Subject: Spraying drone with its own refill station

Dear design office,

We run spraying services for large fruit and grain farms. Our crews lose half the day mixing, refilling and changing batteries. We want a spraying quadcopter and the station it works from: it lands there, charges, is refilled, and leaves again with nobody beside it. We expect to take 1,000 sets a year.

Each flight carries 85 L. The sprayers must deliver up to 42 L/min in all, with drops from 50 to 500 microns. The station prepares 190 L of mix from water and up to eight products, and refills at 60 L/min. From an empty battery the aircraft should be ready again within ten minutes. Our guidance brings it down to within 40 mm of its mark.

Each site has a 400 V three-phase outlet of 32 A, and we want an 18 kW charger on it. Water comes by a 25 mm hose, and the station is held down by M12 anchors. Everything, turning rotors included, must stay within a concrete pad of 4 by 4 m and under 3 m in height. The set may weigh 230 kg dry, because it travels on a van with a tail lift.

It stands outdoors all season among farm chemicals and is hosed down, so we ask for IP56. Water used to flush the sprayers must be caught and led to our drain. A stop button at the station must also stop the aircraft while it is docked.

We are aiming at a factory cost of about €18,000 a set. How and where it is made is up to you.

Kind regards,
Operations, contract spraying

# The design

**What the brief comes down to**

- Full weight: I budget 63 kg for the empty aircraft. With 85 kg of liquid that is 148 kg, or 1,450 N on the station. A first sum over the pieces is nearer 69 kg, so I size the drives for 154 kg, or 1,510 N.
- Emptying the tank takes 85 / 42 = 2.0 min and filling it 85 / 60 = 1.4 min. Charging therefore sets the turnaround.
- Mains: 18,000 / (1.73 × 400) = 26 A, within the 32 A outlet.

**Stacking the set on a 4 m pad**

1. *The aircraft stands on top of the mixer.* A mixer 1.1 m wide beside the rotors would make 3.39 + 1.1 = 4.5 m, which is too much. Stacked, the set covers 3.39 × 3.47 m and is 2.60 m high.

2. *The tower is 6063 tube, 60 × 60 × 3.* Posts, bearers and the rails up to the deck take about 22.6 m, or 41 kg. Steel of the same section would add some 78 kg and break the 230 kg limit. Sawn stock tube needs no tooling, which serves the cost aim. The tower parts at 1,490 mm on screwed splices for transport.

3. *The mixing tank is a narrow slab between two rows of canisters.* A round 190 L tank of the same liquid depth would be about 540 mm across. That leaves 250 mm a side between the posts, and a canister is 290 wide. The slab is 242 × 1,090 × 928 mm.

**Lifting 154 kg**

4. *Propellers of 1,676 mm.* At equal thrust, 1,200 mm ones need about 40% more induced power. At 1,900 mm the set would cover 3.84 × 3.88 m, nearly the whole pad, and each arm would grow by about 146 mm. The discs as chosen pass 37 mm apart.

5. *Direct-drive motors.* Hover takes 23 N m at 1,850 rpm; the motor is rated 27. At 2,250 rpm a rotor pulls 560 N, so four give 2,240 / 1,510 = 1.48 times the weight. The torque is then 23 × (2,250 / 1,850)² = 34 N m. That is above the rating and below the 52 N m peak, so it is for short use. Two 6004 bearings carry each rotor.

6. *Arms of 6061 tube, 55 × 2.5.* The moment at the root clamp's mouth is 560 N × 0.88 m = 493 N m. On a section modulus of 5,180 mm³ that is 95 MPa. No hole lies between root clamp and speed controller. Carbon tubes would save under 2 kg in all, so the cost aim decides for aluminium. Fatigue, also at the holes inside the clamps, must still be worked out.

**Coming home 40 mm off**

7. *On the station, keels in corner slots, not legs.* The tank hangs 545 mm below the arms, and the legs for landing elsewhere must be longer than that. Here they will hang free: a keel under each arm drops into a slot on each post, and the tank hangs inside the tower. The ramps beside the slots fall toward the corners at a slope of 0.38. After a sideways miss only two keels push home while all four drag, so friction must stay under about 0.18. PTFE shoes give 0.1.

8. *Couplings that mate straight down.* A plug driven in from the side would need its own actuator and sensing. Here the landing does the work. A spout enters a port with a flap valve, and two copper pins enter sleeves under the tail. The pin block has 14 mm of sprung travel and floats sideways.

9. *Charging in place at 300 A.* Two 20 Ah packs take 40 Ah / 300 A = 8.0 min. A pin carries 300 A on 112 mm², or 2.7 A/mm². The pins are dead until the station closes the charger's output contactor, and a diode keeps the sleeves dead in flight.

**Moving the liquid**

10. *Spray tank.* This HDPE tank holds about 114 L to the roof, so 85 L leaves room above it. Eight screws in its end walls carry 834 / 8 = 104 N of liquid each. Struts steady it sideways and slide in their eyes, so that arm flexing does not pull on the tank's wall.

11. *Spray pumps.* Each gives 21 L/min against 14 m: 0.35 kg/s × 9.81 × 14 = 48 W of liquid power from a 180 W motor.

12. *Refill pump.* The lift from tank floor to port is 1.8 m of its 5 m head. 1 kg/s × 9.81 × 5 = 49 W, from 250 W.

13. *Atomizer discs of 104 mm.* Fine drops need 16,000 rpm, an 87 m/s rim. At 2.5 L/min that takes 0.0417 × 87.1² = 316 W, nearly all of the motor's 330 W. The full 21 L/min therefore runs at 1,900 rpm with coarse drops.

14. *Funnels under both atomizers* lead the flushing water to the deck. Their rims stand 34 mm above the discs' ribs, as at 4 mm some would splash over. A keel that misses its slot rides on the ramps, at least 61 mm above its seat. The atomizer's shaft ends 45 mm below the rim when seated, so a level aircraft 40 mm off still clears the rim by 61 - 45 = 16 mm. The deck is a drip pan with two drain hoses.

**How each family is made at 1,000 sets a year**

- Die-cast A380: crowns, clamps, crossbeams, motor bases, bells, controller covers. Most occur four times or more a set, which pays for dies; they ask for draft and thin, even walls.
- Moulded plastics: covers in ASA, electrical housings in PC-ABS V0, keels and skids in PA6-GF30, pump housings in PP-GF30.
- Rotomoulded HDPE for both large tanks, because the moulds are cheap; openings are cut in a jig. Canisters are blow moulded.
- Laser-cut and bent 5052 for deck, shelves, hangers and tray.
- Turned: copper contacts, acetal spout and seal plates, steel rotor shafts.
- Blades: carbon fibre in epoxy, pressed hot and parted along their edges. Bakelite would cost less, but it is too brittle for a rotor and could throw a blade. Blade clamps are forged 6061.
- Bought: stators and magnet yokes for the rotor motors, complete pump and atomizer motors, packs, charger, valves, load cells, radars, fasteners.

**Wires and hoses**

- Charge cables and refill hose rise at the rear, where the couplings are.
- Power pairs run inside the arms to controllers above the keels.
- The stop button cuts the mains contactor's coil, the charger's enable input and the pump supply. Through a five-pole contact it also halts the docked aircraft.

**Order of assembly**

1. Weld and coat stand and tower.
2. Fit splices, scales, mixing tank with its pump, and canisters.
3. Hang the dosing pumps under the deck and join tower to stand.
4. Fit post heads, crowns with top rails, funnels, couplings and cabinet.
5. Build the motors and clamp them to the arms; bolt arms, crossbeams and side beams together.
6. Fit nose, tail and battery bay, then the spray tank, fuselage, controllers, keels and struts.
7. Fit the propellers and set the aircraft on the station.

For service, hand holes open both tanks, and the refill flap is changed through the port's screw lid.

**Check against the brief**

- 85 L: the tank holds it. Lifting it isn't shown until the legs are weighed and the rotors' 560 N is measured. 190 L: met, about 0.23 m² × 0.83 m, with some 85 mm of air above.
- Eight products: met, 2 rows × 4 canisters, each with a dosing pump.
- 42 L/min: to be tested. I estimate that the hoses need 12 of the 14 m of head.
- 50 to 500 microns: missed at 42 L/min, as 50 microns would take 0.35 × 87.1² = 2,655 W a disc. The finest drops are possible only up to 5 L/min in all; I ask the buyer whether that is enough for them. The drop sizes are to be tested, and so is that flow, as 316 of 330 W leaves only 14 W for a disc's drag in air.
- Refill at 60 L/min: to be tested.
- Ten minutes: 8.0 at constant current; the taper at the end of charge is to be tested, as is the heat in packs, cables and contacts.
- 18 kW: met by the charger's rating. The contacts' 300 A limit it to 14.6 kW at the packs' 48.75 V.
- Landing 40 mm off: to be tested, also along a diagonal. Only two keels then meet ramps, and the aircraft could tip an atomizer onto its funnel's rim before it slides home. I must first work out that tilt, and change ramps or funnels if it uses up the 16 mm.
- Pad and height: met, 3.39 × 3.47 m and 2.60 m.
- 230 kg: to be weighed with the legs. Without them I estimate 203 kg, or 209 kg with the heavier aircraft.
- IP56: to be tested.
- A season outdoors among farm chemicals: not shown. Plastics, seals and coatings must be checked against sunlight and the buyer's products.
- Flushing water: to be tested. The funnels' rims stand 34 mm above the discs' ribs; the test must show whether any still splashes over. The two hoses must be led to the site's drain.
- Stop button: wired to halt the aircraft while it is seated; to be tested.
- Nobody beside it: to be tested over whole cycles.
- Outlet: met, 26 of 32 A. 25 mm water feed: met, drawn as hose 32 mm outside, like the refill hose of 25 mm bore. M12 anchors: they pass the feet's 13 mm holes; their pull in wind has to be calculated.
- €18,000 at 1,000 sets a year: not costed; parts and assembly must be priced before release. Stock tube, aluminium arms, rotomoulded tanks and dies kept for repeated pieces serve it.

Trade-offs I accept, and hazards I do not:
- A full hover takes 4 × 23 N m × 194 rad/s = 17.8 kW at the shafts, or 366 A before losses, so 40 Ah lasts six and a half minutes at most.
- A safe landing away from the station: missed. Without legs the aircraft would come down on the pumps under its tank. It could tip over with its rotors turning, so each arm must get a leg that reaches below the pumps and, even in a landing 40 mm off, passes outside the posts and clear of the funnels and their pipes; the weight lowers the 1.48. The legs' shape, fixing and weight have still to be worked out.
- The arms do not fold; for transport the root clamps are opened.
- The blade roots need a spin test at 2,250 rpm. That proves no margin, so it must go on to twice the pull, at 2,250 × √2 = 3,180 rpm.

The model below still has no legs. They must be designed and proven, and the blades and funnels must pass their tests, before it is released.

design.py (build123d, millimetres) builds the pieces and their assembly, and ends with product, the parts list, where each made piece names the folder of its shop programs. Part 1 of 6:

FILE: design.py
"""The nose points to -y."""

import math
from collections import namedtuple
from functools import cache

from build123d import *


# ---------------------------------------------------------------- Dock frame
POST_X, POST_Y = 550, 640
TUBE, TUBE_WALL, TUBE_R = 60, 3, 4
HALF = TUBE / 2
END_SPAN, SIDE_SPAN = 2 * POST_X - TUBE, 2 * POST_Y - TUBE
RACK_TOP, SPLIT_Z, HEAD_Z = 255, 1490, 2125
DECK_TOP = SPLIT_Z + TUBE
PLATE = 4.76
FOOT, FOOT_R, ANCHOR_D, ANCHOR_AT = 130, 12, 13, 49
SLEEVE, SLEEVE_TOP = 67, 115
GUSSET, GUSSET_TIP, GUSSET_R, GUSSET_LEN = 42, 3, 36, 50
GUSSET_HOLE, GUSSET_ROWS, GUSSET_PITCH = 5, (20, 35), 24
BEARER_X, BEARER_LEN = 90, 1330
SPLICE, SPLICE_WALL, SPLICE_CHAMFER, SPLICE_LEN, SPLICE_LEAD = 53, 7, 1.2, 160, 3
SPLICE_ROWS = (-42, -17, 15, 40)
STAY_X, STAY, STAY_TOP = 112, (50, 25, 2), 2245
STAY_BOLTS, STAY_BOLT_Z = (-13, 13), 2219
COLUMN_TOP, COLUMN_BOLTS, COLUMN_BOLT_Z = 2255, (-15, 15), 2232
COLUMN_WAY, CABLE_EXIT_Z = 40, 2128
MAINS_D, MAINS_WAYS, REFILL_D, REFILL_WAY, GROMMET_WALL = 18, [(-495, -574), (-105, -574)], 32, (10, 574), 4
DECK_T, DECK_Z, DECK_RIM = 2.28, 1492, 55
DECK_DRAIN, DRAIN_STUB, STUD = (455, 480), (32, 3, 30), (4, 12)

# Corner heads and top rails; u and v run outward from a post's centre
PLUG_LEN, PLUG_SCREW_AT, HEAD_SCREW_DROP = 130, 20.5, 105
HEAD_HALF, HEAD_SWEEP, HEAD_WALL, HEAD_DROP, HEAD_CHAMFER = 36, (-12, 32), 2.5, 147, 33
CHEEK_IN, CHEEK_T, CHEEK_REACH, CHEEK_UP, CHEEK_DOWN = 29, 4.4, 145, 66, 50
RAIL_H, RAIL_V, RAIL_END = 66, 60, 121
CROWN_H, CROWN_WALL, CROWN_FLOOR = 141, 3.2, 4
RAIL_Z = HEAD_Z + CROWN_H - RAIL_H / 2
KNEE_PLAN = [(-122, 28), (-11, 28), (53, 92), (-122, 92)]
KNEE_SIDE = [(-130, -10), (70, -10), (70, 71), (-112, CROWN_H), (-130, CROWN_H)]
KNEE_ARCH = [(-200, -1), (-35, -1), (-40, 39), (-RAIL_END, 78.6), (-200, 78.6)]
SPIGOT_PLAN, SPIGOT_PLAY = [(-182, 32.2), (-112, 32.2), (-112, 87.8), (-182, 87.8)], 0.6
CROWN_PLAN = [(-48, -48), (24, -48), (26, -32), (40, -32), (68, -4), (88, 54), (54, 88), (-4, 68), (-32, 40), (-32, 26), (-48, 24)]
RAIL_SCREWS = (16, 44)
BUFFER_RUN, BUFFER_W, BUFFER_T, BUFFER_R, BUFFER_SLOT = (-48, 94), 46, 12, 6, 12
BEACON_X, BEACON_PLATE, BEACON_SCREWS, BEACON_SCREW_Z = 278, (164, 96, 56, 1.52), (-38, 38), 2214
BEACON, BEACON_AERIALS = (150, 46, 26), (-30, 30)
WEATHER_AT, WEATHER_TUBE, WEATHER_BEND = (-597, -35), (25, 1.5), (38, 57, 38)
WEATHER_SENSOR = (40, 65, 75)

# Flushing funnels under the atomizers
FUNNEL_D, FUNNEL_TOP, FUNNEL_RIM, FUNNEL_H, FUNNEL_SOCKET, FUNNEL_WALL = 208, 2080, 68, 122, 14, 2.5
FUNNEL_OUT, FUNNEL_HOLES = 28, (4, 6, 15)  # count, diameter, drop below the rim
PIPE_D, PIPE_WALL, PIPE_R = 26, 1.5, 39
PIPE_RUNS, PIPE_SLOPES, PIPE_HEADING = (13, 500, 235), (16.5, 45), 228
ELBOW, ELBOW_LEG, ELBOW_R, ELBOW_FREE = (32, 2.8), 80, 48, 30  # a sleeve round the knee; the pipes end so far from it
PIPE_PLATE, PIPE_PLATE_T, PIPE_PLATE_Z, PIPE_TAB = (56, 116), 2.66, 1775, (70, 64)

# Couplings on the rear column. The spout stands under the tank's rear slope, which leaves it 75 of room until the keels are guided
SPOUT_Y, SPOUT_SHELF_Z, SPOUT_SHELF_T, SHELF_CHEEK = 406, 1931, 2.28, (54, 44)
SPOUT_D, SPOUT_TIP, SPOUT_BORE, SPOUT_THREAD, SPOUT_TAIL, SPOUT_FLANGE = 28, 42, 20, (30, 18), 50, (50, 5)
SPOUT_NECK, SPOUT_WAY, SPOUT_WASHER_T = 33, 42, 3
HOSE_TAIL, BEAD, CUFF_LEN = 25, 0.7, 22  # for hose of 25 bore
CHARGE_Y, CHARGE_SHELF_W, CHARGE_WINDOW = 552, 140, (58, 66)
BLOCK, SOCKET_H, PIN_X, GUIDE_X = (124, 50, 22), 40, 20, 50
PIN_D, PIN_LEN, PIN_COLLAR, STUD_D, SHANK_D = 12, 26, (22, 3), 10, 18
SHOULDER, STUD_OUT, LUG_WASHER = 8, 16, (23, 10.5, 2.5)  # a lug is clamped on the copper shoulder, which stands so far out of its block
BAND, BAND_DEPTH, LUG, LUG_BARREL = (13.2, 16), 6, (22, 3), (14, 24, 19)
GUIDE_D, GUIDE_LEN, FLOAT = 10, 50, 14
GUIDE_BUSH, GUIDE_FLANGE, GUIDE_WAY = 14, (32, 2), 24
SPRING_D, SPRING_WIRE, SPRING_FREE = 19, 2, 54

# Cabinet
CABINET_W, CABINET_DEPTH, CABINET_WALL, CABINET_R = 290, 105, 3, 9
COVER_H, BASE_H = 470, 100
BACK, BACK_T, BACK_RIM = (280.6, 560.6), 1.52, 22
CABINET_DRAFT, SEAM, TONGUE, TONGUE_FROM = 0.6, 0.3, (12, 2), 24  # the base's tongue rises behind the cover
TAPE, TAPE_GAP = (6, 2), 1.4  # foam tape, and what it is squeezed to
CABINET_SCREWS = (18, 48, 275, 520)
BACK_SCREWS = [(x, y) for x in (-122, 122) for y in (190, 530)]
WINDOW, WINDOW_Y = (68, 32), 176
CHARGER, CHARGER_Y = (218, 380, 84), 355
SWITCHGEAR, SWITCHGEAR_AT, DIN_RAIL = (72, 85, 70), (100, 100), (35, 7.5, 46)  # on TS 35 rail
EARTH_STUD, EARTH_SCREW = (-82, 154), (-112, 154)
SUPPLY, SUPPLY_AT, SUPPLY_EARS = (46, 42, 38), (98, 31), [(-30, 0), (30, 0)]
DOCK_BOARD, DOCK_BOARD_Y = (124, 120), 95
GLANDS, GLAND_DEPTH = (-105, -46, 2, 50), 60
STOP_AT, STOP_BODY, BEACON_WAY, WEEP_X = (32, 44), 28, (40, 554), 125

# ---------------------------------------------------------------- Mixer
MIXER, MIXER_R, MIXER_WALL = (242, 1090, 928), 22, 6
MIXER_Z = RACK_TOP + TUBE
MIXER_FLUTES, FLUTE, MIXER_BAND = (-300, 0, 300), (52, 26, 36), (785, 70, 4)
MIXER_PANEL, TIE, TIE_ROWS = (90, 730, 60, 3), (25, 3), (170, 380, 620)  # the panel: from, to, half width
HAND_HOLE, MIXER_HAND_Y, VALVE_SOCKET = 89, 300, (32, 46, 4)
ROWS_Y = (-450, -150, 150, 450)
CAN, CAN_X, CAN_R, CAN_WALL = (290, 285, 435), 369, 32, 2
CAN_SHOULDER, NECK_X, NECK_D, NECK_TOP, NECK_PITCH = (340, 35), -110, 48, 408, 4
CAN_GROOVE, NECK_FILLET = (120, 5), 3
CAP_H, CAP_WALL, CAP_SLEEVE = 20, 2.6, 20
SCALE_X, CELL, CELL_HOLES = 275, (130, 30, 28), (20, 115)
TRAY, TRAY_T, TRAY_RIM = (300, 294), 3.04, 18
DOSER_X, DOSER_PLAN, DOSER_TIP, DOSER_H, DOSER_WALL = 137, (64, 84), (40, 64), (44, 92), 2.2
DOSER_EAR, DOSER_PORT, DOSER_NOTCH, HOSE_D = 50, 17, (14.5, 7), 14
FEED_X, RINSE_Z, RINSE = 62, 665, (30, 84)
WATER_Y, WATER_VALVE, WATER_PIPE = -420, (150, 90, 46), (48, 3, 260)
DRAIN_Y = 490
REFILL_PUMP_Y, DIVERTER_Y, DIVERTER = 0, 190, (44, 22, 48)
MIXER_PLATE_Y, MIXER_PLATE_W, MIXER_BOSS_X = 420, 40, 40

# ---------------------------------------------------------------- Aircraft; a runs outward along an arm from the post under it
ARM_Z, ARM_ANGLE, ARM_D, ARM_WALL = 2280, 40, 55, 2.5
ROOT_A, DRIVE_A, MOTOR_A = -520, 35, 400
CLAMP_LEN, DRIVE_LEN, CLAMP_W, CLAMP_H, CLAMP_GAP, CLAMP_WALL = 80, 130, 84, 36.5, 0.5, 2.4
CLAMP_BOLT_Y, CLAMP_BOLT_IN, CLAMP_TAP_X, CABLE_WAY = 34, 9, 25, 25
CRADLE_WALL, DRIVE_CRADLE_WALL = 5, 3
CRADLE_WEBS = [(-36, 12, 82), (-13, 7, 100), (13, 7, 82), (36, 12, 82)]  # place, width at the split and length; the longest runs into the crossbeam's rib
PEG_D, DRIVE_PEG, HOSE_LOOP = 8, 42, (-395, -606)  # the spray hose rises at the first, and turns into the arm's open end at the second
ARM_LEN = MOTOR_A - ROOT_A + CLAMP_LEN
CROSS_Y, CROSS_BOLT = (311, 376), (62, 353)
CROSS_RIBS, CROSS_RIB = (333, CROSS_BOLT[1]), (370, 5.6)
BEAM, BEAM_LEN, BEAM_X = (30, 35, 4), 736, 152
BEAM_TOP = ARM_Z - CLAMP_H
ESC, ESC_COVER_H, ESC_WALL = (100, 54, 22), 37, 2.2
GUARD_LEN, GUARD_W, GUARD_RIM, GUARD_H, GUARD_RAMP, GUARD_WALL = 230, 44, 22, 19, (62, 42), 2
GUARD_SCREWS, GUARD_VENT_D, GUARD_VENT_Z, GUARD_VENTS = (90, 200), 4, 11, range(72, 217, 18)
TIP_CAP, TIP_CAP_UP, TIP_WALL, TIP_PLUG = (66, 88, 36), 9, 2.2, 12
TIP_GROOVES, TIP_GROOVE = (-18, 0, 18), (8, 0.8)
SKID_H, SKID_TOP, SKID_FOOT, SKID_BAR, SKID_T = 80, 78, 36, 3.4, 16
KEEL_H, KEEL_TOP, KEEL_FOOT, KEEL_WALL, KEEL_PIN = 98.5, (-62, 62, 21), (-35, 45, 18), 3.4, (-20, 62)
SHOE_T, SHOE_STEM, SHOE_STEMS = 4, 6, [(-17, 0), (27, 0)]
STRUT_D, STRUT_WALL, STRUT_END, EYE_D, EYE_LEN, EYE_GRIP = 24, 2, 12, 32, 85, 55
LIMITER_D, LIMITER_FLANGE, SPRING_PIN_D, STRUT_FREE = 8, (11, 1), 5, 10
BRACKET, BRACKET_PIN, BRACKET_SCREW, BRACKET_WALL = (80, 56), 27, 30, 4

# Rotor motor, from the underside of its base
MOTOR_D, BEARING_COVER_T = 156, 1.52
FLOOR_Z, FLOOR_T, TOWER_H, STATOR_SEAT, STATOR_Z = 19, 3, 72, 50, 34
BASE_RIB = (5, 2)  # width at the floor, and lower edge
BEARING, BEARING_Z = (20, 42, 12), (7, 57)  # 6004
STATOR, YOKE_Z, YOKE_BORE, MAGNET_BORE = (140, 32), (25, 82), 148, 141.4
STATOR_PIN, YOKE_FLANGE, YOKE_BOLT_R = (5, 8, 5), (130, 4), 70
BELL_Z, BELL_TOP, BELL_WALL = 86, 95, 3.5
BELL_WINDOW, BELL_SPOKE, BELL_VANE = (32, 58), 12, (29, 60, 2.4, 79)  # a vane's radii, thickness and lower edge
SHAFT_FLANGE, PILOT_D, HUB_BOLT_R = (45, 8), 14, 16.5
PROP_D, BLADE_BOLT_R, BLADE_ROOT, FRICTION = 1676, 50, (48, 16), (40, 1.5)
HUB_T, HUB_BOSS, HUB_BOSS_D = 8, 6.5, 46
BLADE_PIN_D, BUSH, BLADE_WASHER = 12, (14, 15), (21, 8.4, 4)
BLADE_Z = BELL_TOP + HUB_BOSS + HUB_T + FRICTION[1] + BLADE_ROOT[1] / 2
# Radius, chord, thickness, pitch angle, rise. Full, the aircraft hovers at 1850 rpm and 23 N m; at 2250 rpm a rotor pulls 560 N
BLADE_ROWS = [(125, 62, 15, 13, 1), (185, 104, 13, 17, 2), (260, 122, 11, 15, 4), (370, 114, 9, 10.5, 8), (500, 96, 7.5, 7.5, 13),
              (630, 76, 6, 5.5, 18), (750, 56, 4.5, 4, 22), (810, 42, 3.5, 3.5, 23), (PROP_D / 2, 24, 2.6, 3.5, 23)]
BLADE_FOLD, ROTOR_ANGLES, ROTOR_HANDS = 105, (-46, 52, 65, 62), (-1, 1, -1, 1)

# Atomizer
CLEVIS_T, ROD, ROD_LEN, PIVOT_DROP, ROD_FOLD = 3.04, (30, 3, 6), 128, 32, 75
FEED_A, FEED_T, LEAD_HOLE = 44, 1.9, (13, -42)
HEAD, HEAD_SPIGOT, SPIN_MOTOR = (44, 52), (23.8, 24), (36, 44, 5)
DISC_D, DISC_DROP, DISC_RIBS, DISC_HUB = 104, 18, 12, 12
FEED_PIPE, FEED_RUNS, FEED_BEND = (10, 1), (33, 21), (45, 20)

# Spray tank: each face as a point and its outward normal, mirrored in x
TANK_TOP, TANK_BOTTOM, TANK_END, TANK_R, TANK_WALL = 2183.5, 1735, 372, 25, 4
TANK_CORNER, TANK_LEAN = (-472, -255), 17
TANK_KNEE, TANK_SLOPE = 1965, 48
TANK_SIDES = [((248, 0, 2015), (95, 9, -29)), ((288, 0, 2138), (62, 6, 78)), ((210, 0, 1890), (79, 4, -62))]
HANGER, HANGER_SLOT, HANGER_Z, HANGER_PITCH = (58, 38, 81), 13.5, 2140, 34  # width, reach and drop
BOSS_D, BOSS_LEN, BOSS_FLANGE, HANGER_D = 12, 14, (24, 2.2), 30
RADAR_Z, RADAR, SWITCH_Z = 1772, (130, 64, 44), 1779
PUMPS_AT, SUMP_AT, GAUGE_AT, TANK_HAND_Z = [(-41, 55), (31, 55)], (0, -60), (60, 310), 1815
PORT_Z, PORT_D, PORT_BORE, PORT_WALL, PORT_SEAT, PORT_TOP, PORT_MOUTH = 2138, 58, 24, 2.8, -152, 30, -192
PORT_DRAFT, PORT_WEB, PORT_THREAD, LINER, LINER_GAP = 0.55, (5.6, 150), (3, 10), (50, 2), 1.6
FLAP_D, FLAP_T, FLAP_PIN, FLAP_KNUCKLE, FLAP_OPEN, FLAP_REST = 32, 2.5, (18, PORT_SEAT + 4.5), 23, 60, 26
METER_TAIL = 12
METER = ((METER_TAIL + 0.4, 14), (24, 36), (20, 10))  # barbed tail, body and collet
METER_LEN = sum(length for _, length in METER)
Pump = namedtuple("Pump", "wheel depth bore motor_d motor_len shaft seal_d hub nut")
SPRAY_PUMP = Pump(40, 16, 12, 48, 26, 5, 16, 7, 4)  # 21 L/min against 14 m at 9000 rpm
REFILL_PUMP = Pump(60, 34, 21, 57, 70, 8, 22, 12, 6)  # 60 L/min against 5 m at 4000 rpm
PUMP_WALL, PUMP_SPIGOT, PUMP_FLANGE, PUMP_EARS, VANES, IMPELLER_BACK = 3, 7, 4, (100, 220, 340), 6, 2.5

# Fuselage
BAY, BAY_T, BAY_Z, BAY_LIP, BAY_SCREW_Y = (270, 480), 1.9, 2207, 167, 195
BATTERY, BATTERY_AT, BUS, BUS_Z = (96, 322, 104), (66, 64), (200, 24), (34, 78)
HUB_BOARD, HUB_BOARD_Y, FLIGHT_BOARD, BOARD_T, BOARD_R, BOARD_HOLE_IN = (140, 90), -180, (72, 92), 1.6, 3, 5
# Sockets on the boards
DOCK_PLUGS = {"supply": (30, 46), "control": (54, 33), "stop": (-20, -28), "left row": (-50, -34), "right row": (-50, -8), "refill": (-50, 18), "pilot": (-44, 46),
              "display": (-20, 42), "coil": (46, 14), "charger": (50, -8), "beacon": (51, 23)}
HUB_PLUGS = {"supply": (0, 33), "mast": (0, -4), "flight": (0, -36), "radar": (-24, -36), "fan": (24, -36), "gauge": (-24, 8), "pilot": (25.5, 5),
             "radio": (16, -8), "main": (-60, -7)}
HUB_PAIRS = {"pump": (28, 33), "atomizer": (51, 30.3), "pack": (43, 3), "rear arm": (58, 4), "front arm": (50, -34)}
FLIGHT_PLUGS = {"hub": (0, 39), "camera": (0, -39), "left aerial": (-17, 39), "right aerial": (17, 39)}
STANDOFF, SUPPLY_POLES, PLUG_PEG = 10, (-3.6, 3.6), (3, 8, -2.3)  # a Mega-Fit header's pegs: diameter and place
HUB_LID, HUB_LID_FEET, HUB_SEAL_T, HUB_SEAL_GRIP, HUB_FUSE = (152, 102, 40), (88, 32), 1.5, 0.3, (10, 22)
BODY, BODY_H, BODY_DRAFT, SKIN = (280, 486), 57, 1.5, 2.8
BODY_Z = BEAM_TOP + BAY_T
TOWER_FOOT, TOWER_TOP, TOWER_RISE = (-239, -112, 132), (-236, -126, 68), 161
BODY_EARS, HATCH, LID_SCREWS = (-110, 110), (234, 332), [(x, y) for x in (-130, 130) for y in (60, 200)]
LID, LID_H, HOOD_FOOT, HOOD_TOP, HOOD_RISE = (246, 344), 21, (-105, 32, 119), (-102, -4, 82), 74
FAN, FAN_Y, HOOD_DECK, INLET_D, KERB_H, RAIN_GAP = (80, 32, 71.5), -53, 52, 76, 9, 8
MAIN_SWITCH_AT = (-170, 27)
MAST_Y, MAST_D, MAST_H, MAST_CAP, MAST_SCREWS = -181, 88, 180, 24, [(x, y) for x in (-52, 52) for y in (-38, 38)]
MAST_NOTCH = (40, 2)
AERIAL = (36, 126)
DECKPLATE_Z = ARM_Z - CLAMP_GAP
NOSE_PLAN = [(-66, -458), (66, -458), (86, -444), (86, -394), (102, -378), (102, -340), (48, -272), (-48, -272), (-102, -340), (-102, -378), (-86, -394), (-86, -444)]
# y, half width at the plate, half width on top, height
NOSE_ROWS = [(-460, 68, 60, 50), (-405, 73, 60, 71), (-340, 82, 59, 93), (-290, 116, 59, 106), (-246, 158, 61, 112)]
NOSE_ARCH = [(-404, -1), (-378, 24), (-312, 84), (-292, 82), (-256, 40), (-230, 40), (-230, -1)]
NOSE_EARS, GRILLE, GRILLE_Z = [(-77, -436), (77, -436)], (104, 26), 24
FLIGHT_Y, FLIGHT_LID, FLIGHT_WALL, FINS, GASKET_T, GASKET_GAP = -335, (92, 122, 30), 4, (7, 10, 8), 1.2, 1
CAMERA, CAMERA_Y = (72, 50, 92), -420
TAIL_PLAN = [(-46, 290), (46, 290), (80, 325), (80, 584), (-80, 584), (-80, 325)]
TAIL_COVER, TAIL_H = [(-44, 246), (44, 246), (79, 325), (79, 583), (-79, 583), (-79, 325)], 40
TAIL_BOSSES = [(x, y) for x in (-60, 60) for y in (410, 490)]
RADIO, RADIO_AT, DIODE, DIODE_AT, TAIL_UNIT_SCREWS = (40, 60, 22), (-52, 450), (50, 68, 26), (30, 450), [(0, -20), (0, 20)]

# Cables and hoses
POWER_D, CHARGE_D, SPRAY_D, PHASE_D, BUS_D, ATOMIZER_D, HUB_D, SIGNAL_D, COAX_D = 9, 13, 14, 7.5, 6, 5, 4.5, 4, 3  # the spray hose has a bore of 10
LEAD_SLACK = (range(100, 341, 40), 18)  # the atomizer's lead snakes so far each way along the arm's floor, and pays out as its rod folds

# Threads: pitch, clearance hole, and the pilot of each tapping screw
PITCH = {3: 0.5, 4: 0.7, 5: 0.8, 6: 1, 8: 1.25, 10: 1.5}
CLEAR = {3: 3.4, 3.5: 3.9, 4: 4.5, 4.2: 4.6, 4.8: 5.3, 5: 5.5, 6: 6.6, 8: 9, 10: 11}
PILOT = {3.5: 2.8, 4.2: 3.3, 4.8: 3.8}
STANDOFF_D, CLINCH_D = 4.2, 6.4
CRUSH_D = {CLEAR[5]: 8, CLEAR[6]: 9}  # sleeves that keep bolts from crushing the tubes, by the bolt's hole

# ================================================================ Sketches and features
CUT, COMMON = Mode.SUBTRACT, Mode.INTERSECT
X, Y, Z = Vector(1, 0, 0), Vector(0, 1, 0), Vector(0, 0, 1)
SIDES = (-1, 1)
Bore = namedtuple("Bore", "at along d depth tap ream", defaults=(False, False))


def sin(angle):
    return math.sin(math.radians(angle))


def cos(angle):
    return math.cos(math.radians(angle))


def tan(angle):
    return math.tan(math.radians(angle))


def level(z):
    return Plane.XY.offset(z)


def facing(at, along, across=None):
    return Plane(at, x_dir=across, z_dir=along)


def corners(x, y):
    return [(-x, -y), (x, -y), (x, y), (-x, y)]


def chamfered(half, cut):
    return [tuple(Vector(half, s * (half - cut)).rotate(Axis.Z, a))[:2] for a in range(0, 360, 90) for s in SIDES]


def turned_by(points, angle):
    return [tuple(Vector(*p).rotate(Axis.Z, angle))[:2] for p in points]


def span(x0, x1, y0, y1):
    return [(x0, y0), (x1, y0), (x1, y1), (x0, y1)]


def inset(points, by):
    """An anticlockwise outline, moved inward."""
    ring = [Vector(*p[:2]) for p in points]
    moved = []
    for before, here, after in zip(ring[-1:] + ring, ring, ring[1:] + ring[:1]):
        a, b = Z.cross(here - before).normalized(), Z.cross(after - here).normalized()
        moved.append(tuple(here + (a + b) * (by / (1 + a.dot(b))))[:2])
    return moved


def outline(points, r=0, on=Plane.XY):
    """A sketch through points, its corners rounded by r or by a point's third number."""
    with BuildSketch() as sketch:
        Polygon(*[p[:2] for p in points], align=None)
        for x, y, *own in points:
            if radius := own[0] if own else r:
                fillet(sketch.vertices().sort_by_distance((x, y, 0))[0], radius)
    return on * sketch.sketch


def rounded(w, h, r=0, on=Plane.XY, at=((0, 0),)):
    with BuildSketch() as sketch, Locations(*at):
        RectangleRounded(w, h, r) if r else Rectangle(w, h)
    return on * sketch.sketch


def slots(length, w, on=Plane.XY, at=((0, 0),), angle=0):
    with BuildSketch() as sketch, Locations(*at):
        SlotOverall(length, w, rotation=angle)
    return on * sketch.sketch


def discs(d, on=Plane.XY, at=((0, 0),), bore=0):
    with BuildSketch() as sketch, Locations(*at):
        Circle(d / 2)
        if bore:
            Circle(bore / 2, mode=CUT)
    return on * sketch.sketch


def hexagon(flats, on=Plane.XY):
    with BuildSketch() as sketch:
        RegularPolygon(flats / 2, 6, major_radius=False)
    return on * sketch.sketch


def flatted(d, on=Plane.XY):
    """The section of a shaft with a flat a tenth deep."""
    with BuildSketch() as sketch:
        Circle(d / 2)
        with Locations((0.9 * d, 0)):
            Rectangle(d, d, mode=CUT)
    return on * sketch.sketch


def shaft_hole(d, parting, top):
    """A cored slip fit on a flatted shaft, drafted above the mould's parting."""
    if parting:
        extrude(flatted(d + 0.1), parting, mode=CUT)
    loft([flatted(d + 0.1, level(parting)), flatted(d + 0.1 + 2.5 * (top - parting) * tan(0.6), level(top))], ruled=True, mode=CUT)


def box_section(w, h, wall, r):
    with BuildSketch() as sketch:
        RectangleRounded(w, h, r)
        add(rounded(w - 2 * wall, h - 2 * wall, max(r - wall, 0)), mode=CUT)
    return sketch.sketch


def strip(path, t, r, on=Plane.XZ):
    """The section of a bent sheet that lies to the left of path, with inside radius r."""
    line = [Vector(*p) for p in path]
    normals = [Z.cross(b - a).normalized() for a, b in zip(line, line[1:])]
    near, far = [], []
    for point, a, b in zip(line, normals[:1] + normals, normals + normals[-1:]):
        turn = a.cross(b).Z
        radii = (0, 0) if abs(turn) < 1e-9 else (r + t, r) if turn > 0 else (r, r + t)
        near.append((point.X, point.Y, radii[0]))
        far.append((*tuple(point + (a + b) * (t / (1 + a.dot(b))))[:2], radii[1]))
    return outline(near + far[::-1], on=on)


def pan(w, h, rim, t, y=0):
    """A sheet with its four edges bent up, open at the corners."""
    for on, across, along in ((Plane.XZ, w, h), (Plane.YZ, h, w)):
        extrude(strip([(-across / 2, rim), (-across / 2, 0), (across / 2, 0), (across / 2, rim)], t, t, facing(Y * y, on.z_dir, on.x_dir)), along / 2 - 2 * t - 1, both=True)


def spin(profile, on=Plane.XY, mode=Mode.ADD):
    """Revolves (radius, height) points about a plane's normal."""
    revolve(outline(profile, on=facing(on.origin, -on.y_dir, on.x_dir)), Axis(on.origin, on.z_dir), mode=mode)


def cones(at, z0, d0, z1, d1, mode=Mode.ADD):
    """Drafted bosses or cored holes."""
    for x, y in at:
        spin([(0, z0), (d0 / 2, z0), (d1 / 2, z1), (0, z1)], Plane((x, y, 0)), mode)


def drafted(points, r, z0, z1, draft, mode=Mode.ADD):
    """An outline at z0 that narrows toward z1."""
    by = abs(z1 - z0) * tan(draft)
    loft([outline(points, r, level(z0)), outline(inset(points, by), r and max(r - by, 0.3), level(z1))], ruled=True, mode=mode)


def drill(bores):
    """Drilled holes, each to its full diameter's depth; a tapped one runs on three pitches at its core size."""
    for b in bores:
        r = (b.d - PITCH[b.d]) / 2 if b.tap else b.d / 2
        end = b.depth + 3 * PITCH[b.d] if b.tap else b.depth
        thread = [(b.d / 2, -1), (b.d / 2, b.depth), (r, b.depth)] if b.tap else [(r, -1)]
        spin([(0, -1), *thread, (r, end), (0, end + (r / tan(59) if b.d <= 25 else 0))], facing(b.at, b.along), CUT)


def faceted(faces, r, wall=0):
    """The convex solid inside (point, normal) faces, its edges rounded by r, less a wall."""
    with BuildPart() as core:
        with Locations(sum((Vector(p) for p, _ in faces), Vector()) / len(faces)):
            Box(2000, 2000, 2000)
        for point, normal in faces:
            split(bisect_by=facing(point, normal).offset(-r), keep=Keep.BOTTOM)
        offset(amount=r - wall, kind=Kind.ARC)
    return core.part


def top_edges(part):
    return part.edges().group_by(Axis.Z)[-1]


# ================================================================ Frames of reference
QUADRANTS = [(-1, -1), (1, -1), (1, 1), (-1, 1)]  # front left, front right, rear right, rear left
POSTS = [Pos(sx * POST_X, sy * POST_Y) * Rot(Z=180 + 90 * k) for k, (sx, sy) in enumerate(QUADRANTS)]
ARMS = [facing((sx * POST_X, sy * POST_Y, ARM_Z), Z, (sx * cos(ARM_ANGLE), sy * sin(ARM_ANGLE), 0)).location for sx, sy in QUADRANTS]
ROOT = (ARMS[2] * Pos(ROOT_A, 0)).position
OVER = Rot(X=180)
CABINET = facing((0, -POST_Y - HALF, SPLIT_Z), -Y, X).location


# ================================================================ Dock frame
TUBE_SECTION, SLEEVE_SECTION = (TUBE, TUBE, TUBE_WALL, TUBE_R), (SLEEVE, SLEEVE, TUBE_WALL, TUBE_R + TUBE_WALL)


def tube(length, bores=(), section=TUBE_SECTION):
    with BuildPart() as part:
        extrude(box_section(*section), length)
        drill(bores)
    return part.part


def through_wall(face, z, d, across=0, half=HALF, wall=TUBE_WALL, tap=False):
    """A hole in one wall of a tube that runs along z."""
    return Bore(face * half + Z.cross(face) * across + Z * z, -face, d, wall + (3 if tap else 1), tap)


def through_tube(face, z, d, across=0, half=HALF):
    return Bore(face * half + Z.cross(face) * across + Z * z, -face, d, 2 * half + 1)


def for_sleeves(bores, wall=TUBE_WALL):
    """The wall on the joint's side is opened, and the sleeve stands on the other."""
    return [Bore(b.at, b.along, CRUSH_D[b.d], wall + 1) for b in bores]


DIAGONAL = (X - Y).normalized()
LOWER_POST_LEN, UPPER_POST_LEN = SPLIT_Z - PLATE, HEAD_Z - SPLIT_Z
LOWER_POST_BORES = [through_wall(face, LOWER_POST_LEN + z, CLEAR[6]) for face in (X, Y) for z in SPLICE_ROWS[:2]]
UPPER_POST_BORES = [through_wall(face, z, CLEAR[6]) for face in (X, Y) for z in SPLICE_ROWS[2:]]
UPPER_POST_BORES += [Bore(DIAGONAL * s * 41 + Z * (UPPER_POST_LEN - HEAD_SCREW_DROP), DIAGONAL * -s, CLEAR[6], 8) for s in SIDES]
PIPE_SCREWS = [(x, s * (PIPE_TAB[1] / 2 + 12)) for x in (-17, 11) for s in SIDES]
REAR_POST_BORES = UPPER_POST_BORES + [through_wall(-Y, PIPE_PLATE_Z - SPLIT_Z + z, PILOT[4.8], x) for x, z in PIPE_SCREWS]
LEFT_POST_BORES = UPPER_POST_BORES + [through_wall(-X, PIPE_PLATE_Z - SPLIT_Z + z, PILOT[4.8], -x) for x, z in PIPE_SCREWS]
# An extrusion that slides into the posts, with metal in its corners for screws. A splice is drawn up against the two walls that carry its screws
SPLICE_OUTLINE, SPLICE_HOLLOW = chamfered(SPLICE / 2, SPLICE_CHAMFER), chamfered(SPLICE / 2 - SPLICE_WALL, 11)
SPLICE_PLAY = HALF - TUBE_WALL - SPLICE / 2
SPLICE_BORES = [through_wall(face, SPLICE_LEN / 2 + z, 6, s * SPLICE_PLAY, SPLICE / 2, SPLICE_WALL, True) for s, face in zip(SIDES, (X, Y)) for z in SPLICE_ROWS]
PLUG_SCREWS = [(s * PLUG_SCREW_AT, s * PLUG_SCREW_AT) for s in SIDES]
PLUG_BORES = [Bore(Vector(x, y, PLUG_LEN), -Z, 5, 14, True) for x, y in PLUG_SCREWS]
PLUG_BORES += [Bore(DIAGONAL * s * (SPLICE - SPLICE_CHAMFER) / math.sqrt(2) + Z * (PLUG_LEN - HEAD_SCREW_DROP), DIAGONAL * -s, 6, 19, True) for s in SIDES]
REAR_RAIL_BORES = [through_tube(Y, END_SPAN / 2, COLUMN_WAY)]
CELL_BORES = [through_tube(Y, SIDE_SPAN / 2 + y + s * 7.5, CLEAR[6]) for y in ROWS_Y for s in SIDES]
SCALE_BORES = CELL_BORES + for_sleeves(CELL_BORES)
STAY_SECTION = (*STAY, 3)
STAY_BORES = [through_tube(-Y, STAY_BOLT_Z - DECK_TOP, CLEAR[5], x, STAY[1] / 2) for x in STAY_BOLTS]
DIN_SCREWS = [(s * STAY_X + x, SWITCHGEAR_AT[1]) for s in SIDES for x in (-12, 12)]
STAY_PILOTS = sorted({(x - math.copysign(STAY_X, x), y) for x, y in [*BACK_SCREWS, *DIN_SCREWS, EARTH_SCREW]})
STAY_BORES += for_sleeves(STAY_BORES, STAY[2]) + [through_wall(-Y, y - TUBE, PILOT[4.8], x, STAY[1] / 2, STAY[2]) for x, y in STAY_PILOTS]
SHELF_SCREWS = [(s * 16, -26) for s in SIDES]
COLUMN_BORES = [through_tube(-Y, COLUMN_BOLT_Z - DECK_TOP, CLEAR[6], x) for x in COLUMN_BOLTS]
COLUMN_BORES += for_sleeves(COLUMN_BORES) + [through_wall(-Y, CABLE_EXIT_Z - DECK_TOP, COLUMN_WAY)]
SHELF_BORES = [through_wall(X * s, SPOUT_SHELF_Z + z - DECK_TOP, PILOT[4.8], u) for s in SIDES for u, z in SHELF_SCREWS]
COLUMN_BORES += SHELF_BORES
RAIL_SECTION = (TUBE, RAIL_H, TUBE_WALL, TUBE_R)
END_RAIL_LEN, SIDE_RAIL_LEN = 2 * (POST_X - RAIL_END), 2 * (POST_Y - RAIL_END)


def spigot_screws(length):
    """A top rail's own x points into the dock, its y up."""
    return [through_wall(X, z, CLEAR[4.8]) for end in RAIL_SCREWS for z in (end, length - end)]


STAY_WAYS = {face: [through_wall(X * face, END_RAIL_LEN / 2 + s * STAY_X + x, CLEAR[5], face * (STAY_BOLT_Z - RAIL_Z)) for s in SIDES for x in STAY_BOLTS] for face in SIDES}
FRONT_TOP_BORES = spigot_screws(END_RAIL_LEN) + STAY_WAYS[-1] + for_sleeves(STAY_WAYS[1])
FRONT_TOP_BORES += [through_wall(-X, END_RAIL_LEN / 2 + BEACON_X + x, PILOT[4.2], RAIL_Z - BEACON_SCREW_Z) for x in BEACON_SCREWS]
COLUMN_WAYS = [through_tube(X, END_RAIL_LEN / 2 + x, CLEAR[6], COLUMN_BOLT_Z - RAIL_Z) for x in COLUMN_BOLTS]
REAR_TOP_BORES = spigot_screws(END_RAIL_LEN) + COLUMN_WAYS + for_sleeves(COLUMN_WAYS)


def make_lower_post():
    return tube(LOWER_POST_LEN, LOWER_POST_BORES)


def make_front_post():
    return tube(UPPER_POST_LEN, UPPER_POST_BORES)


def make_rear_right_post():
    return tube(UPPER_POST_LEN, REAR_POST_BORES)


def make_rear_left_post():
    return tube(UPPER_POST_LEN, LEFT_POST_BORES)


def make_end_rail():
    return tube(END_SPAN)


def make_rear_deck_rail():
    return tube(END_SPAN, REAR_RAIL_BORES)


def make_side_rail():
    return tube(SIDE_SPAN)


def make_scale_rail():
    return tube(SIDE_SPAN, SCALE_BORES)


def make_bearer():
    return tube(BEARER_LEN)


def make_foot_sleeve():
    return tube(SLEEVE_TOP - PLATE, section=SLEEVE_SECTION)


def post_insert(length, bores, end):
    """A lead-in of 30 degrees at one end finds the post."""
    inward = 1 if end == 0 else -1
    with BuildPart() as part:
        extrude(outline(SPLICE_OUTLINE), length)
        loft([rounded(side, side, on=level(end + inward * z)) for side, z in ((SPLICE - 2 * SPLICE_LEAD, 0), (SPLICE - 2 * SPLICE_LEAD + 2 * length * tan(30), length))], ruled=True, mode=COMMON)
        extrude(outline(SPLICE_HOLLOW), length, mode=CUT)
        drill(bores)
    return part.part


def make_splice():
    return post_insert(SPLICE_LEN, SPLICE_BORES, SPLICE_LEN)


def make_post_plug():
    return post_insert(PLUG_LEN, PLUG_BORES, 0)


def make_cabinet_stay():
    return tube(STAY_TOP - DECK_TOP, STAY_BORES, STAY_SECTION)


def make_coupling_column():
    return tube(COLUMN_TOP - DECK_TOP, COLUMN_BORES)


def make_front_top_rail():
    return tube(END_RAIL_LEN, FRONT_TOP_BORES, RAIL_SECTION)


def make_rear_top_rail():
    return tube(END_RAIL_LEN, REAR_TOP_BORES, RAIL_SECTION)


def make_side_top_rail():
    return tube(SIDE_RAIL_LEN, spigot_screws(SIDE_RAIL_LEN), RAIL_SECTION)


GUSSET_BORES = [Bore(along * row + Z * s * GUSSET_PITCH / 2, across, GUSSET_HOLE, 12) for along, across in ((X, Y), (Y, X)) for row in GUSSET_ROWS for s in SIDES]


def make_gusset():
    with BuildPart() as part:
        extrude(outline([(0, 0), (GUSSET, 0), (GUSSET, GUSSET_TIP), (GUSSET_TIP, GUSSET_TIP, GUSSET_R), (GUSSET_TIP, GUSSET), (0, GUSSET)]), GUSSET_LEN / 2, both=True)
        drill(GUSSET_BORES)
    return part.part


def make_mixer_plate():
    """Welded between the bearers; the mixing tank is screwed down to it."""
    with BuildPart() as part:
        extrude(rounded(2 * BEARER_X - TUBE, MIXER_PLATE_W), PLATE)
        extrude(discs(CLEAR[5], at=[(s * MIXER_BOSS_X, 0) for s in SIDES]), PLATE, mode=CUT)
    return part.part


def make_foot_plate():
    with BuildPart() as part:
        extrude(rounded(FOOT, FOOT, FOOT_R), PLATE)
        extrude(discs(ANCHOR_D, at=[(0, 0), *corners(ANCHOR_AT, ANCHOR_AT)]), PLATE, mode=CUT)
    return part.part


DOSERS = [(s * DOSER_X, y) for s in SIDES for y in ROWS_Y]
DOSER_STUDS = [(x, y + s * DOSER_EAR) for x, y in DOSERS for s in SIDES]
WATER_STUDS = [(0, WATER_Y + s * (WATER_VALVE[1] / 2 + 9)) for s in SIDES]
DECK_DRAINS = [(s * DECK_DRAIN[0], DECK_DRAIN[1]) for s in SIDES]


def make_deck():
    """A drip pan: its studs are clinched in tight, and its drains are welded in flush. Its corners, drawn open, are welded shut with the frame"""
    with BuildPart() as part:
        pan(END_SPAN, SIDE_SPAN, DECK_RIM, DECK_T)
        extrude(discs(STUD[0], at=DOSER_STUDS + WATER_STUDS), DECK_T, mode=CUT)
        extrude(discs(DRAIN_STUB[0] + 0.2, at=DECK_DRAINS), DECK_T, mode=CUT)
        for d, at in ((MAINS_D, MAINS_WAYS), (REFILL_D, [REFILL_WAY])):
            extrude(discs(d + 2 * GROMMET_WALL, at=at), DECK_T, mode=CUT)
    return part.part


def make_deck_drain():
    d, wall, length = DRAIN_STUB
    with BuildPart() as part:
        extrude(discs(d, bore=d - 2 * wall), length)
    return part.part


# ================================================================ Corners: the arms slide down the rails into the crowns' slots
def head_plan(half, low, high):
    """The post's square, drawn out along the diagonal."""
    return [(low - half, low - half), (low + half, low - half), (high + half, high - half), (high + half, high + half), (high - half, high + half), (low - half, low + half)]


def head_shape(wall):
    rows = [(0, HEAD_HALF, HEAD_SWEEP, 6), (-HEAD_DROP + wall / 2, HEAD_HALF - 2, HEAD_SWEEP, 6), (-HEAD_DROP - HEAD_CHAMFER, HALF + 3, (-1.5, 1.5), 5)]
    with BuildPart() as part:
        loft([outline(head_plan(half - wall, *sweep), r - wall, level(z)) for z, half, sweep, r in rows], ruled=True)
    return part.part


HEAD_SCREW_R = (HEAD_HALF - 2 * HEAD_SCREW_DROP / HEAD_DROP) * math.sqrt(2)
HEAD_BORES = [Bore(DIAGONAL * s * HEAD_SCREW_R - Z * HEAD_SCREW_DROP, DIAGONAL * -s, CRUSH_D[CLEAR[6]] + 0.2, 6) for s in SIDES]
HEAD_SLEEVE = round(HEAD_SCREW_R - (HALF - TUBE_R) * math.sqrt(2) - TUBE_R, 2)  # from the outside to the corner of the post


def make_post_head(bores=HEAD_BORES):
    inward = facing((0, 0, 0), DIAGONAL, (X + Y).normalized())
    side = [(-30, -CHEEK_DOWN), (-30, 0), (-52, 0), (-58, CHEEK_UP, 6), (-CHEEK_REACH + 28, CHEEK_UP, 25), (-CHEEK_REACH, 0), (-CHEEK_REACH + 28, -CHEEK_DOWN, 25)]
    with BuildPart() as part:
        for s in SIDES:
            section = [(s * (CHEEK_IN + 1), CHEEK_UP), (s * CHEEK_IN, 0), (s * (CHEEK_IN + 0.8), -CHEEK_DOWN), (s * (CHEEK_IN + CHEEK_T - 0.8), -CHEEK_DOWN),
                       (s * (CHEEK_IN + CHEEK_T), 0), (s * (CHEEK_IN + CHEEK_T - 1), CHEEK_UP)]
            extrude(outline(section, on=facing((0, 0, 0), -inward.x_dir, DIAGONAL)), CHEEK_REACH)
        extrude(outline(side, on=inward), TUBE, both=True, mode=COMMON)
        add(head_shape(0))
        add(head_shape(HEAD_WALL), mode=CUT)
        drill(bores)
    return part.part


MITRE = facing((0, 0, 0), DIAGONAL)


@cache
def crown_shape(wall=0):
    """Both knees with their spigots, down to the head."""
    with BuildPart() as part:
        drafted(inset(KNEE_PLAN, wall), 5 - wall, 0, CROWN_H + 5, 1)
        extrude(outline(inset(KNEE_SIDE, wall), on=Plane.XZ), 2 * RAIL_V, both=True, mode=COMMON)
        reach = [(u + (3 * wall if u > -RAIL_END else 0), v) for u, v in inset(SPIGOT_PLAN, wall)]
        drafted(reach, 6 - wall, 0, CROWN_H - TUBE_WALL - SPIGOT_PLAY - wall, 1)
        mirror(about=MITRE)
    return part.part


SPIGOT_FACE = SPIGOT_PLAN[0][1] + (RAIL_Z - HEAD_Z) * tan(1)
CROWN_BORES = [Bore(along * -(RAIL_END + end) + across * SPIGOT_FACE + Z * (RAIL_Z - HEAD_Z), across, PILOT[4.8], 5) for along, across in ((X, Y), (Y, X)) for end in RAIL_SCREWS]


def make_crown(bores=CROWN_BORES):
    with BuildPart() as part:
        add(crown_shape())
        arch = extrude(outline(KNEE_ARCH, on=Plane.XZ.offset(-20)), 80, dir=Y, mode=CUT)
        mirror(arch, MITRE, mode=CUT)
        drafted(CROWN_PLAN, 3, 0, CROWN_FLOOR, 3)
        add(crown_shape(CROWN_WALL), mode=CUT)
        cones(PLUG_SCREWS, 0, CLEAR[5] + 0.6, CROWN_FLOOR, CLEAR[5], CUT)
        drill(bores)
    return part.part


def make_buffer():
    with BuildPart() as part:
        extrude(outline(span(*BUFFER_RUN, -BUFFER_W / 2, BUFFER_W / 2), BUFFER_R), BUFFER_T)
        extrude(slots(2 * math.hypot(*PLUG_SCREWS[0]) + BUFFER_SLOT, BUFFER_SLOT), BUFFER_T, mode=CUT)
    return part.part


def make_beacon_bracket():
    w, h, reach, t = BEACON_PLATE
    with BuildPart() as part:
        extrude(strip([(0, h), (0, 0), (reach, 0)], t, t, Plane.YZ), w / 2, both=True)
        extrude(discs(CLEAR[4.2], Plane.XZ, [(x, BEACON_SCREW_Z - (HEAD_Z + CROWN_H - h)) for x in BEACON_SCREWS]), 2 * t, both=True, mode=CUT)
        extrude(discs(8, at=[(x, reach / 2) for x in BEACON_AERIALS]), t, mode=CUT)
        extrude(discs(CLEAR[4], at=[(s * 60, reach / 2) for s in SIDES]), t, mode=CUT)
    return part.part


def pipe_path(runs, slopes, r):
    """A line in the xz plane that starts straight down, and turns to each slope below level."""
    points = [Vector(), Vector(0, 0, -runs[0] - r * tan((90 - slopes[0]) / 2))]
    for run, slope in zip(runs[1:], slopes):
        points.append(points[-1] + Vector(cos(slope), 0, -sin(slope)) * run)
    return points


def bent_tube(points, d, wall, r):
    with BuildPart() as part:
        with BuildLine() as path:
            FilletPolyline(*points, radius=r)
        sweep(discs(d, bore=d - 2 * wall), path.line)
    return part.part


WEATHER_PATH = pipe_path((WEATHER_BEND[0], sum(WEATHER_BEND[1:])), (0,), WEATHER_BEND[1])
*DRAIN_START, KNEE, DRAIN_END = pipe_path(PIPE_RUNS, PIPE_SLOPES, PIPE_R)
UPSTREAM, DOWNSTREAM = (DRAIN_START[-1] - KNEE).normalized(), (DRAIN_END - KNEE).normalized()
DRAIN_PATH, OUTFALL_LEN = [*DRAIN_START, KNEE + UPSTREAM * ELBOW_FREE], PIPE_RUNS[-1] - ELBOW_FREE
ELBOW_PATH = pipe_path((ELBOW_LEG - ELBOW_R * tan((PIPE_SLOPES[1] - PIPE_SLOPES[0]) / 2), ELBOW_LEG), (90 + PIPE_SLOPES[0] - PIPE_SLOPES[1],), ELBOW_R)


def make_weather_arm():
    return bent_tube(WEATHER_PATH, *WEATHER_TUBE, WEATHER_BEND[1])


def make_drain_pipe():
    return bent_tube(DRAIN_PATH, PIPE_D, PIPE_WALL, PIPE_R)


def make_drain_elbow():
    return bent_tube(ELBOW_PATH, *ELBOW, ELBOW_R)


def make_outfall():
    with BuildPart() as part:
        extrude(discs(PIPE_D, bore=PIPE_D - 2 * PIPE_WALL), OUTFALL_LEN)
    return part.part


def radial(count, r, z, d, depth, start=0):
    """Holes toward the z axis, evenly spaced round it."""
    return [Bore(way * r + Z * z, -way, d, depth) for way in (X.rotate(Axis.Z, start + 360 * k / count) for k in range(count))]


FUNNEL_BORES = radial(FUNNEL_HOLES[0], FUNNEL_D / 2 - 0.6, -FUNNEL_HOLES[2], FUNNEL_HOLES[1], 4, 45)


def make_funnel(bores=FUNNEL_BORES):
    r, w, neck = FUNNEL_D / 2, FUNNEL_WALL, PIPE_D / 2
    end = -FUNNEL_H - FUNNEL_SOCKET
    with BuildPart() as part:
        spin([(r, 0), (r - w, 0), (r - w - 1.5, -FUNNEL_RIM + 1, 6), (neck - 2, -FUNNEL_H + 1), (neck - 2, -FUNNEL_H - 2), (neck - 0.15, -FUNNEL_H - 2),
              (neck, end), (neck + w, end), (neck + w + 0.4, -FUNNEL_H + 1.6, 3), (r - 1.5, -FUNNEL_RIM, 8)])
        drill(bores)
    return part.part


# The elbow passes the post's corner, and is welded to a tab that folds back along it
FUNNEL_AT = (ARMS[2] * Pos(MOTOR_A + FUNNEL_OUT, 0)).position
PIPE_FOLD = PIPE_HEADING - 180
PIPE_TAB_X = FUNNEL_AT.X - POST_X - (FUNNEL_AT.Y - POST_Y + HALF) / tan(PIPE_FOLD) - ELBOW[0] / 2 / sin(PIPE_FOLD)


def make_pipe_bracket():
    w, h = PIPE_PLATE
    t, (reach, tab) = PIPE_PLATE_T, PIPE_TAB
    tip = (PIPE_TAB_X - reach * cos(PIPE_FOLD), reach * sin(PIPE_FOLD))
    with BuildPart() as part:
        extrude(strip([(-w / 2, 0), (PIPE_TAB_X, 0), tip], t, t), tab / 2, both=True)
        extrude(outline(span(-w / 2, w / 2 - 9, -h / 2, h / 2), 5), t)
        extrude(discs(CLEAR[4.8], at=PIPE_SCREWS), t, mode=CUT)
    return part.part

def make_pipe_web():
    """It fills the fork between the bracket's plate and tab."""
    way, apex = Vector(-cos(PIPE_FOLD), sin(PIPE_FOLD)), Vector(PIPE_TAB_X - PIPE_PLATE_T / tan(PIPE_FOLD / 2), PIPE_PLATE_T)
    near, far = 9, 52
    with BuildPart() as part:
        extrude(outline([tuple(apex + v)[:2] for v in (X * -far, X * -near, way * near, way * far)]), PIPE_PLATE_T)
    return part.part


# ================================================================ Couplings; x runs inward from the column's face
COLUMN_FACE = POST_Y - HALF
SPRING_LEN = GUIDE_LEN - PLATE - 2 * GUIDE_FLANGE[1]
BLOCK_Z = DECKPLATE_Z - SOCKET_H - BLOCK[2]
SPRING_Z = BLOCK_Z - SPRING_LEN
CHARGE_SHELF_Z = SPRING_Z - GUIDE_FLANGE[1]
SHELF_R = 1.5 * PLATE


def make_spout_shelf():
    """A channel whose cheeks reach back along the column's sides."""
    t, reach, (back, deep) = SPOUT_SHELF_T, COLUMN_FACE - SPOUT_Y, SHELF_CHEEK
    half, end, low = HALF + 0.2 + t, reach + SPOUT_FLANGE[0] / 2 + 8, -2 * t - 2
    side = [(-back, -deep, 5), (30, -deep, 20), (end, -deep / 2, 5), (end, 1), (2, 1), (2, low), (-back, low, 5)]
    with BuildPart() as part:
        extrude(strip([(half, -deep - 1), (half, 0), (-half, 0), (-half, -deep - 1)], t, t, Plane.YZ), end + 1, both=True)
        extrude(outline(side, on=Plane.XZ), TUBE, both=True, mode=COMMON)
        extrude(discs(SPOUT_WAY, at=[(reach, 0)]), -t, mode=CUT)
        extrude(discs(CLEAR[4.8], Plane.XZ, [(u - HALF, z) for u, z in SHELF_SCREWS]), TUBE, both=True, mode=CUT)
    return part.part


def make_charge_shelf():
    reach = COLUMN_FACE - CHARGE_Y
    with BuildPart() as part:
        extrude(strip([(0, COLUMN_BOLT_Z - CHARGE_SHELF_Z + 14), (0, -PLATE), (reach + 42, -PLATE)], PLATE, SHELF_R), CHARGE_SHELF_W / 2, both=True)
        extrude(discs(GUIDE_WAY, at=[(reach, s * GUIDE_X) for s in SIDES]), -PLATE, mode=CUT)
        extrude(rounded(*CHARGE_WINDOW, 8, at=[(reach + 3, 0)]), -PLATE, mode=CUT)
        extrude(discs(CLEAR[6], Plane.YZ, [(x, COLUMN_BOLT_Z - CHARGE_SHELF_Z) for x in COLUMN_BOLTS]), PLATE, mode=CUT)
    return part.part


SPOUT_GROOVE, SPOUT_CORD = (SPOUT_TIP - 10, 3.4, 24.4), 2.5  # height, width, root
SPOUT_NECK_LEN, SPOUT_WAIST = SPOUT_SHELF_T + 0.3, (8 - SPOUT_TAIL, CUFF_LEN + 4 - SPOUT_TAIL)
SPOUT_UPPER = [(SPOUT_D / 2 - 3, SPOUT_TIP), (SPOUT_D / 2, SPOUT_TIP - 6), (SPOUT_D / 2, SPOUT_FLANGE[1]), (SPOUT_FLANGE[0] / 2, SPOUT_FLANGE[1])]
SPOUT_LOWER = [(HOSE_TAIL / 2 - 0.5, -SPOUT_TAIL), (HOSE_TAIL / 2 + BEAD, 6 - SPOUT_TAIL), (HOSE_TAIL / 2 + BEAD, -SPOUT_THREAD[1]), (SPOUT_THREAD[0] / 2 - 1, -SPOUT_THREAD[1]),
               (SPOUT_THREAD[0] / 2, 1 - SPOUT_THREAD[1]), (SPOUT_THREAD[0] / 2, -SPOUT_NECK_LEN), (SPOUT_NECK / 2, -SPOUT_NECK_LEN), (SPOUT_NECK / 2, 0), (SPOUT_FLANGE[0] / 2, 0)]


def make_refill_spout():
    """Its nut seats on the neck, so that it floats sideways in a foam ring. The nose slides in the port as the filling aircraft settles by 7 mm."""
    z, w, root = SPOUT_GROOVE
    with BuildPart() as part:
        spin([(SPOUT_BORE / 2, SPOUT_TIP), *SPOUT_UPPER, *SPOUT_LOWER[::-1], (SPOUT_BORE / 2, -SPOUT_TAIL)])
        extrude(discs(SPOUT_FLANGE[0], level(z - w), bore=root), w, mode=CUT)
        extrude(discs(SPOUT_FLANGE[0], level(SPOUT_WAIST[0]), bore=HOSE_TAIL), SPOUT_WAIST[1] - SPOUT_WAIST[0], mode=CUT)
    return part.part


GUIDE_BORE, GUIDE_BUSH_TOP = GUIDE_D + 0.1, GUIDE_FLANGE[1] + SPRING_LEN - FLOAT
GUIDE_UPPER = [(GUIDE_BUSH / 2 - 0.5, GUIDE_BUSH_TOP), (GUIDE_BUSH / 2, GUIDE_BUSH_TOP - 0.5), (GUIDE_BUSH / 2, GUIDE_FLANGE[1]), (GUIDE_FLANGE[0] / 2, GUIDE_FLANGE[1])]
GUIDE_LOWER = [(GUIDE_BUSH / 2 - 0.5, 0.2 - PLATE), (GUIDE_BUSH / 2, 0.7 - PLATE), (GUIDE_BUSH / 2, 0), (GUIDE_FLANGE[0] / 2, 0)]


def make_guide_bush():
    """The spring holds its flange on the shelf, where it floats sideways in a foam ring; its top stops the contact block."""
    with BuildPart() as part:
        spin([(GUIDE_BORE / 2, GUIDE_BUSH_TOP), *GUIDE_UPPER, *GUIDE_LOWER[::-1], (GUIDE_BORE / 2, GUIDE_LOWER[0][1])])
    return part.part


PINS = [(s * PIN_X, 0) for s in SIDES]
GUIDES = [(s * GUIDE_X, 0) for s in SIDES]
BLOCK_R, PROBE_D, PROBE_OUT, CARRIER_THREAD = 8, 12, 6, 14.5
CONTACT_BLOCK, CHARGE_SOCKET = (BLOCK[2], 8), (SOCKET_H, 5)


def contact_carrier(h, thread):
    """An insulating block, its mating face on z = 0, its body below."""
    with BuildPart() as part:
        extrude(rounded(*BLOCK[:2], BLOCK_R), -h)
        extrude(discs(PIN_COLLAR[0] + 0.4, at=PINS), -PIN_COLLAR[1], mode=CUT)
        drill([Bore(Vector(x, y), -Z, SHANK_D, h + 1) for x, y in PINS] + [Bore(Vector(), -Z, PROBE_D, h + 1)])
        drill([Bore(Vector(x, y, -h), Z, thread, CARRIER_THREAD, True) for x, y in GUIDES])
    return part.part


def make_contact_block():
    return contact_carrier(*CONTACT_BLOCK)


def make_charge_socket():
    return contact_carrier(*CHARGE_SOCKET)


SHANK_FIT = 0.06  # knurled, so that the nut can be tightened
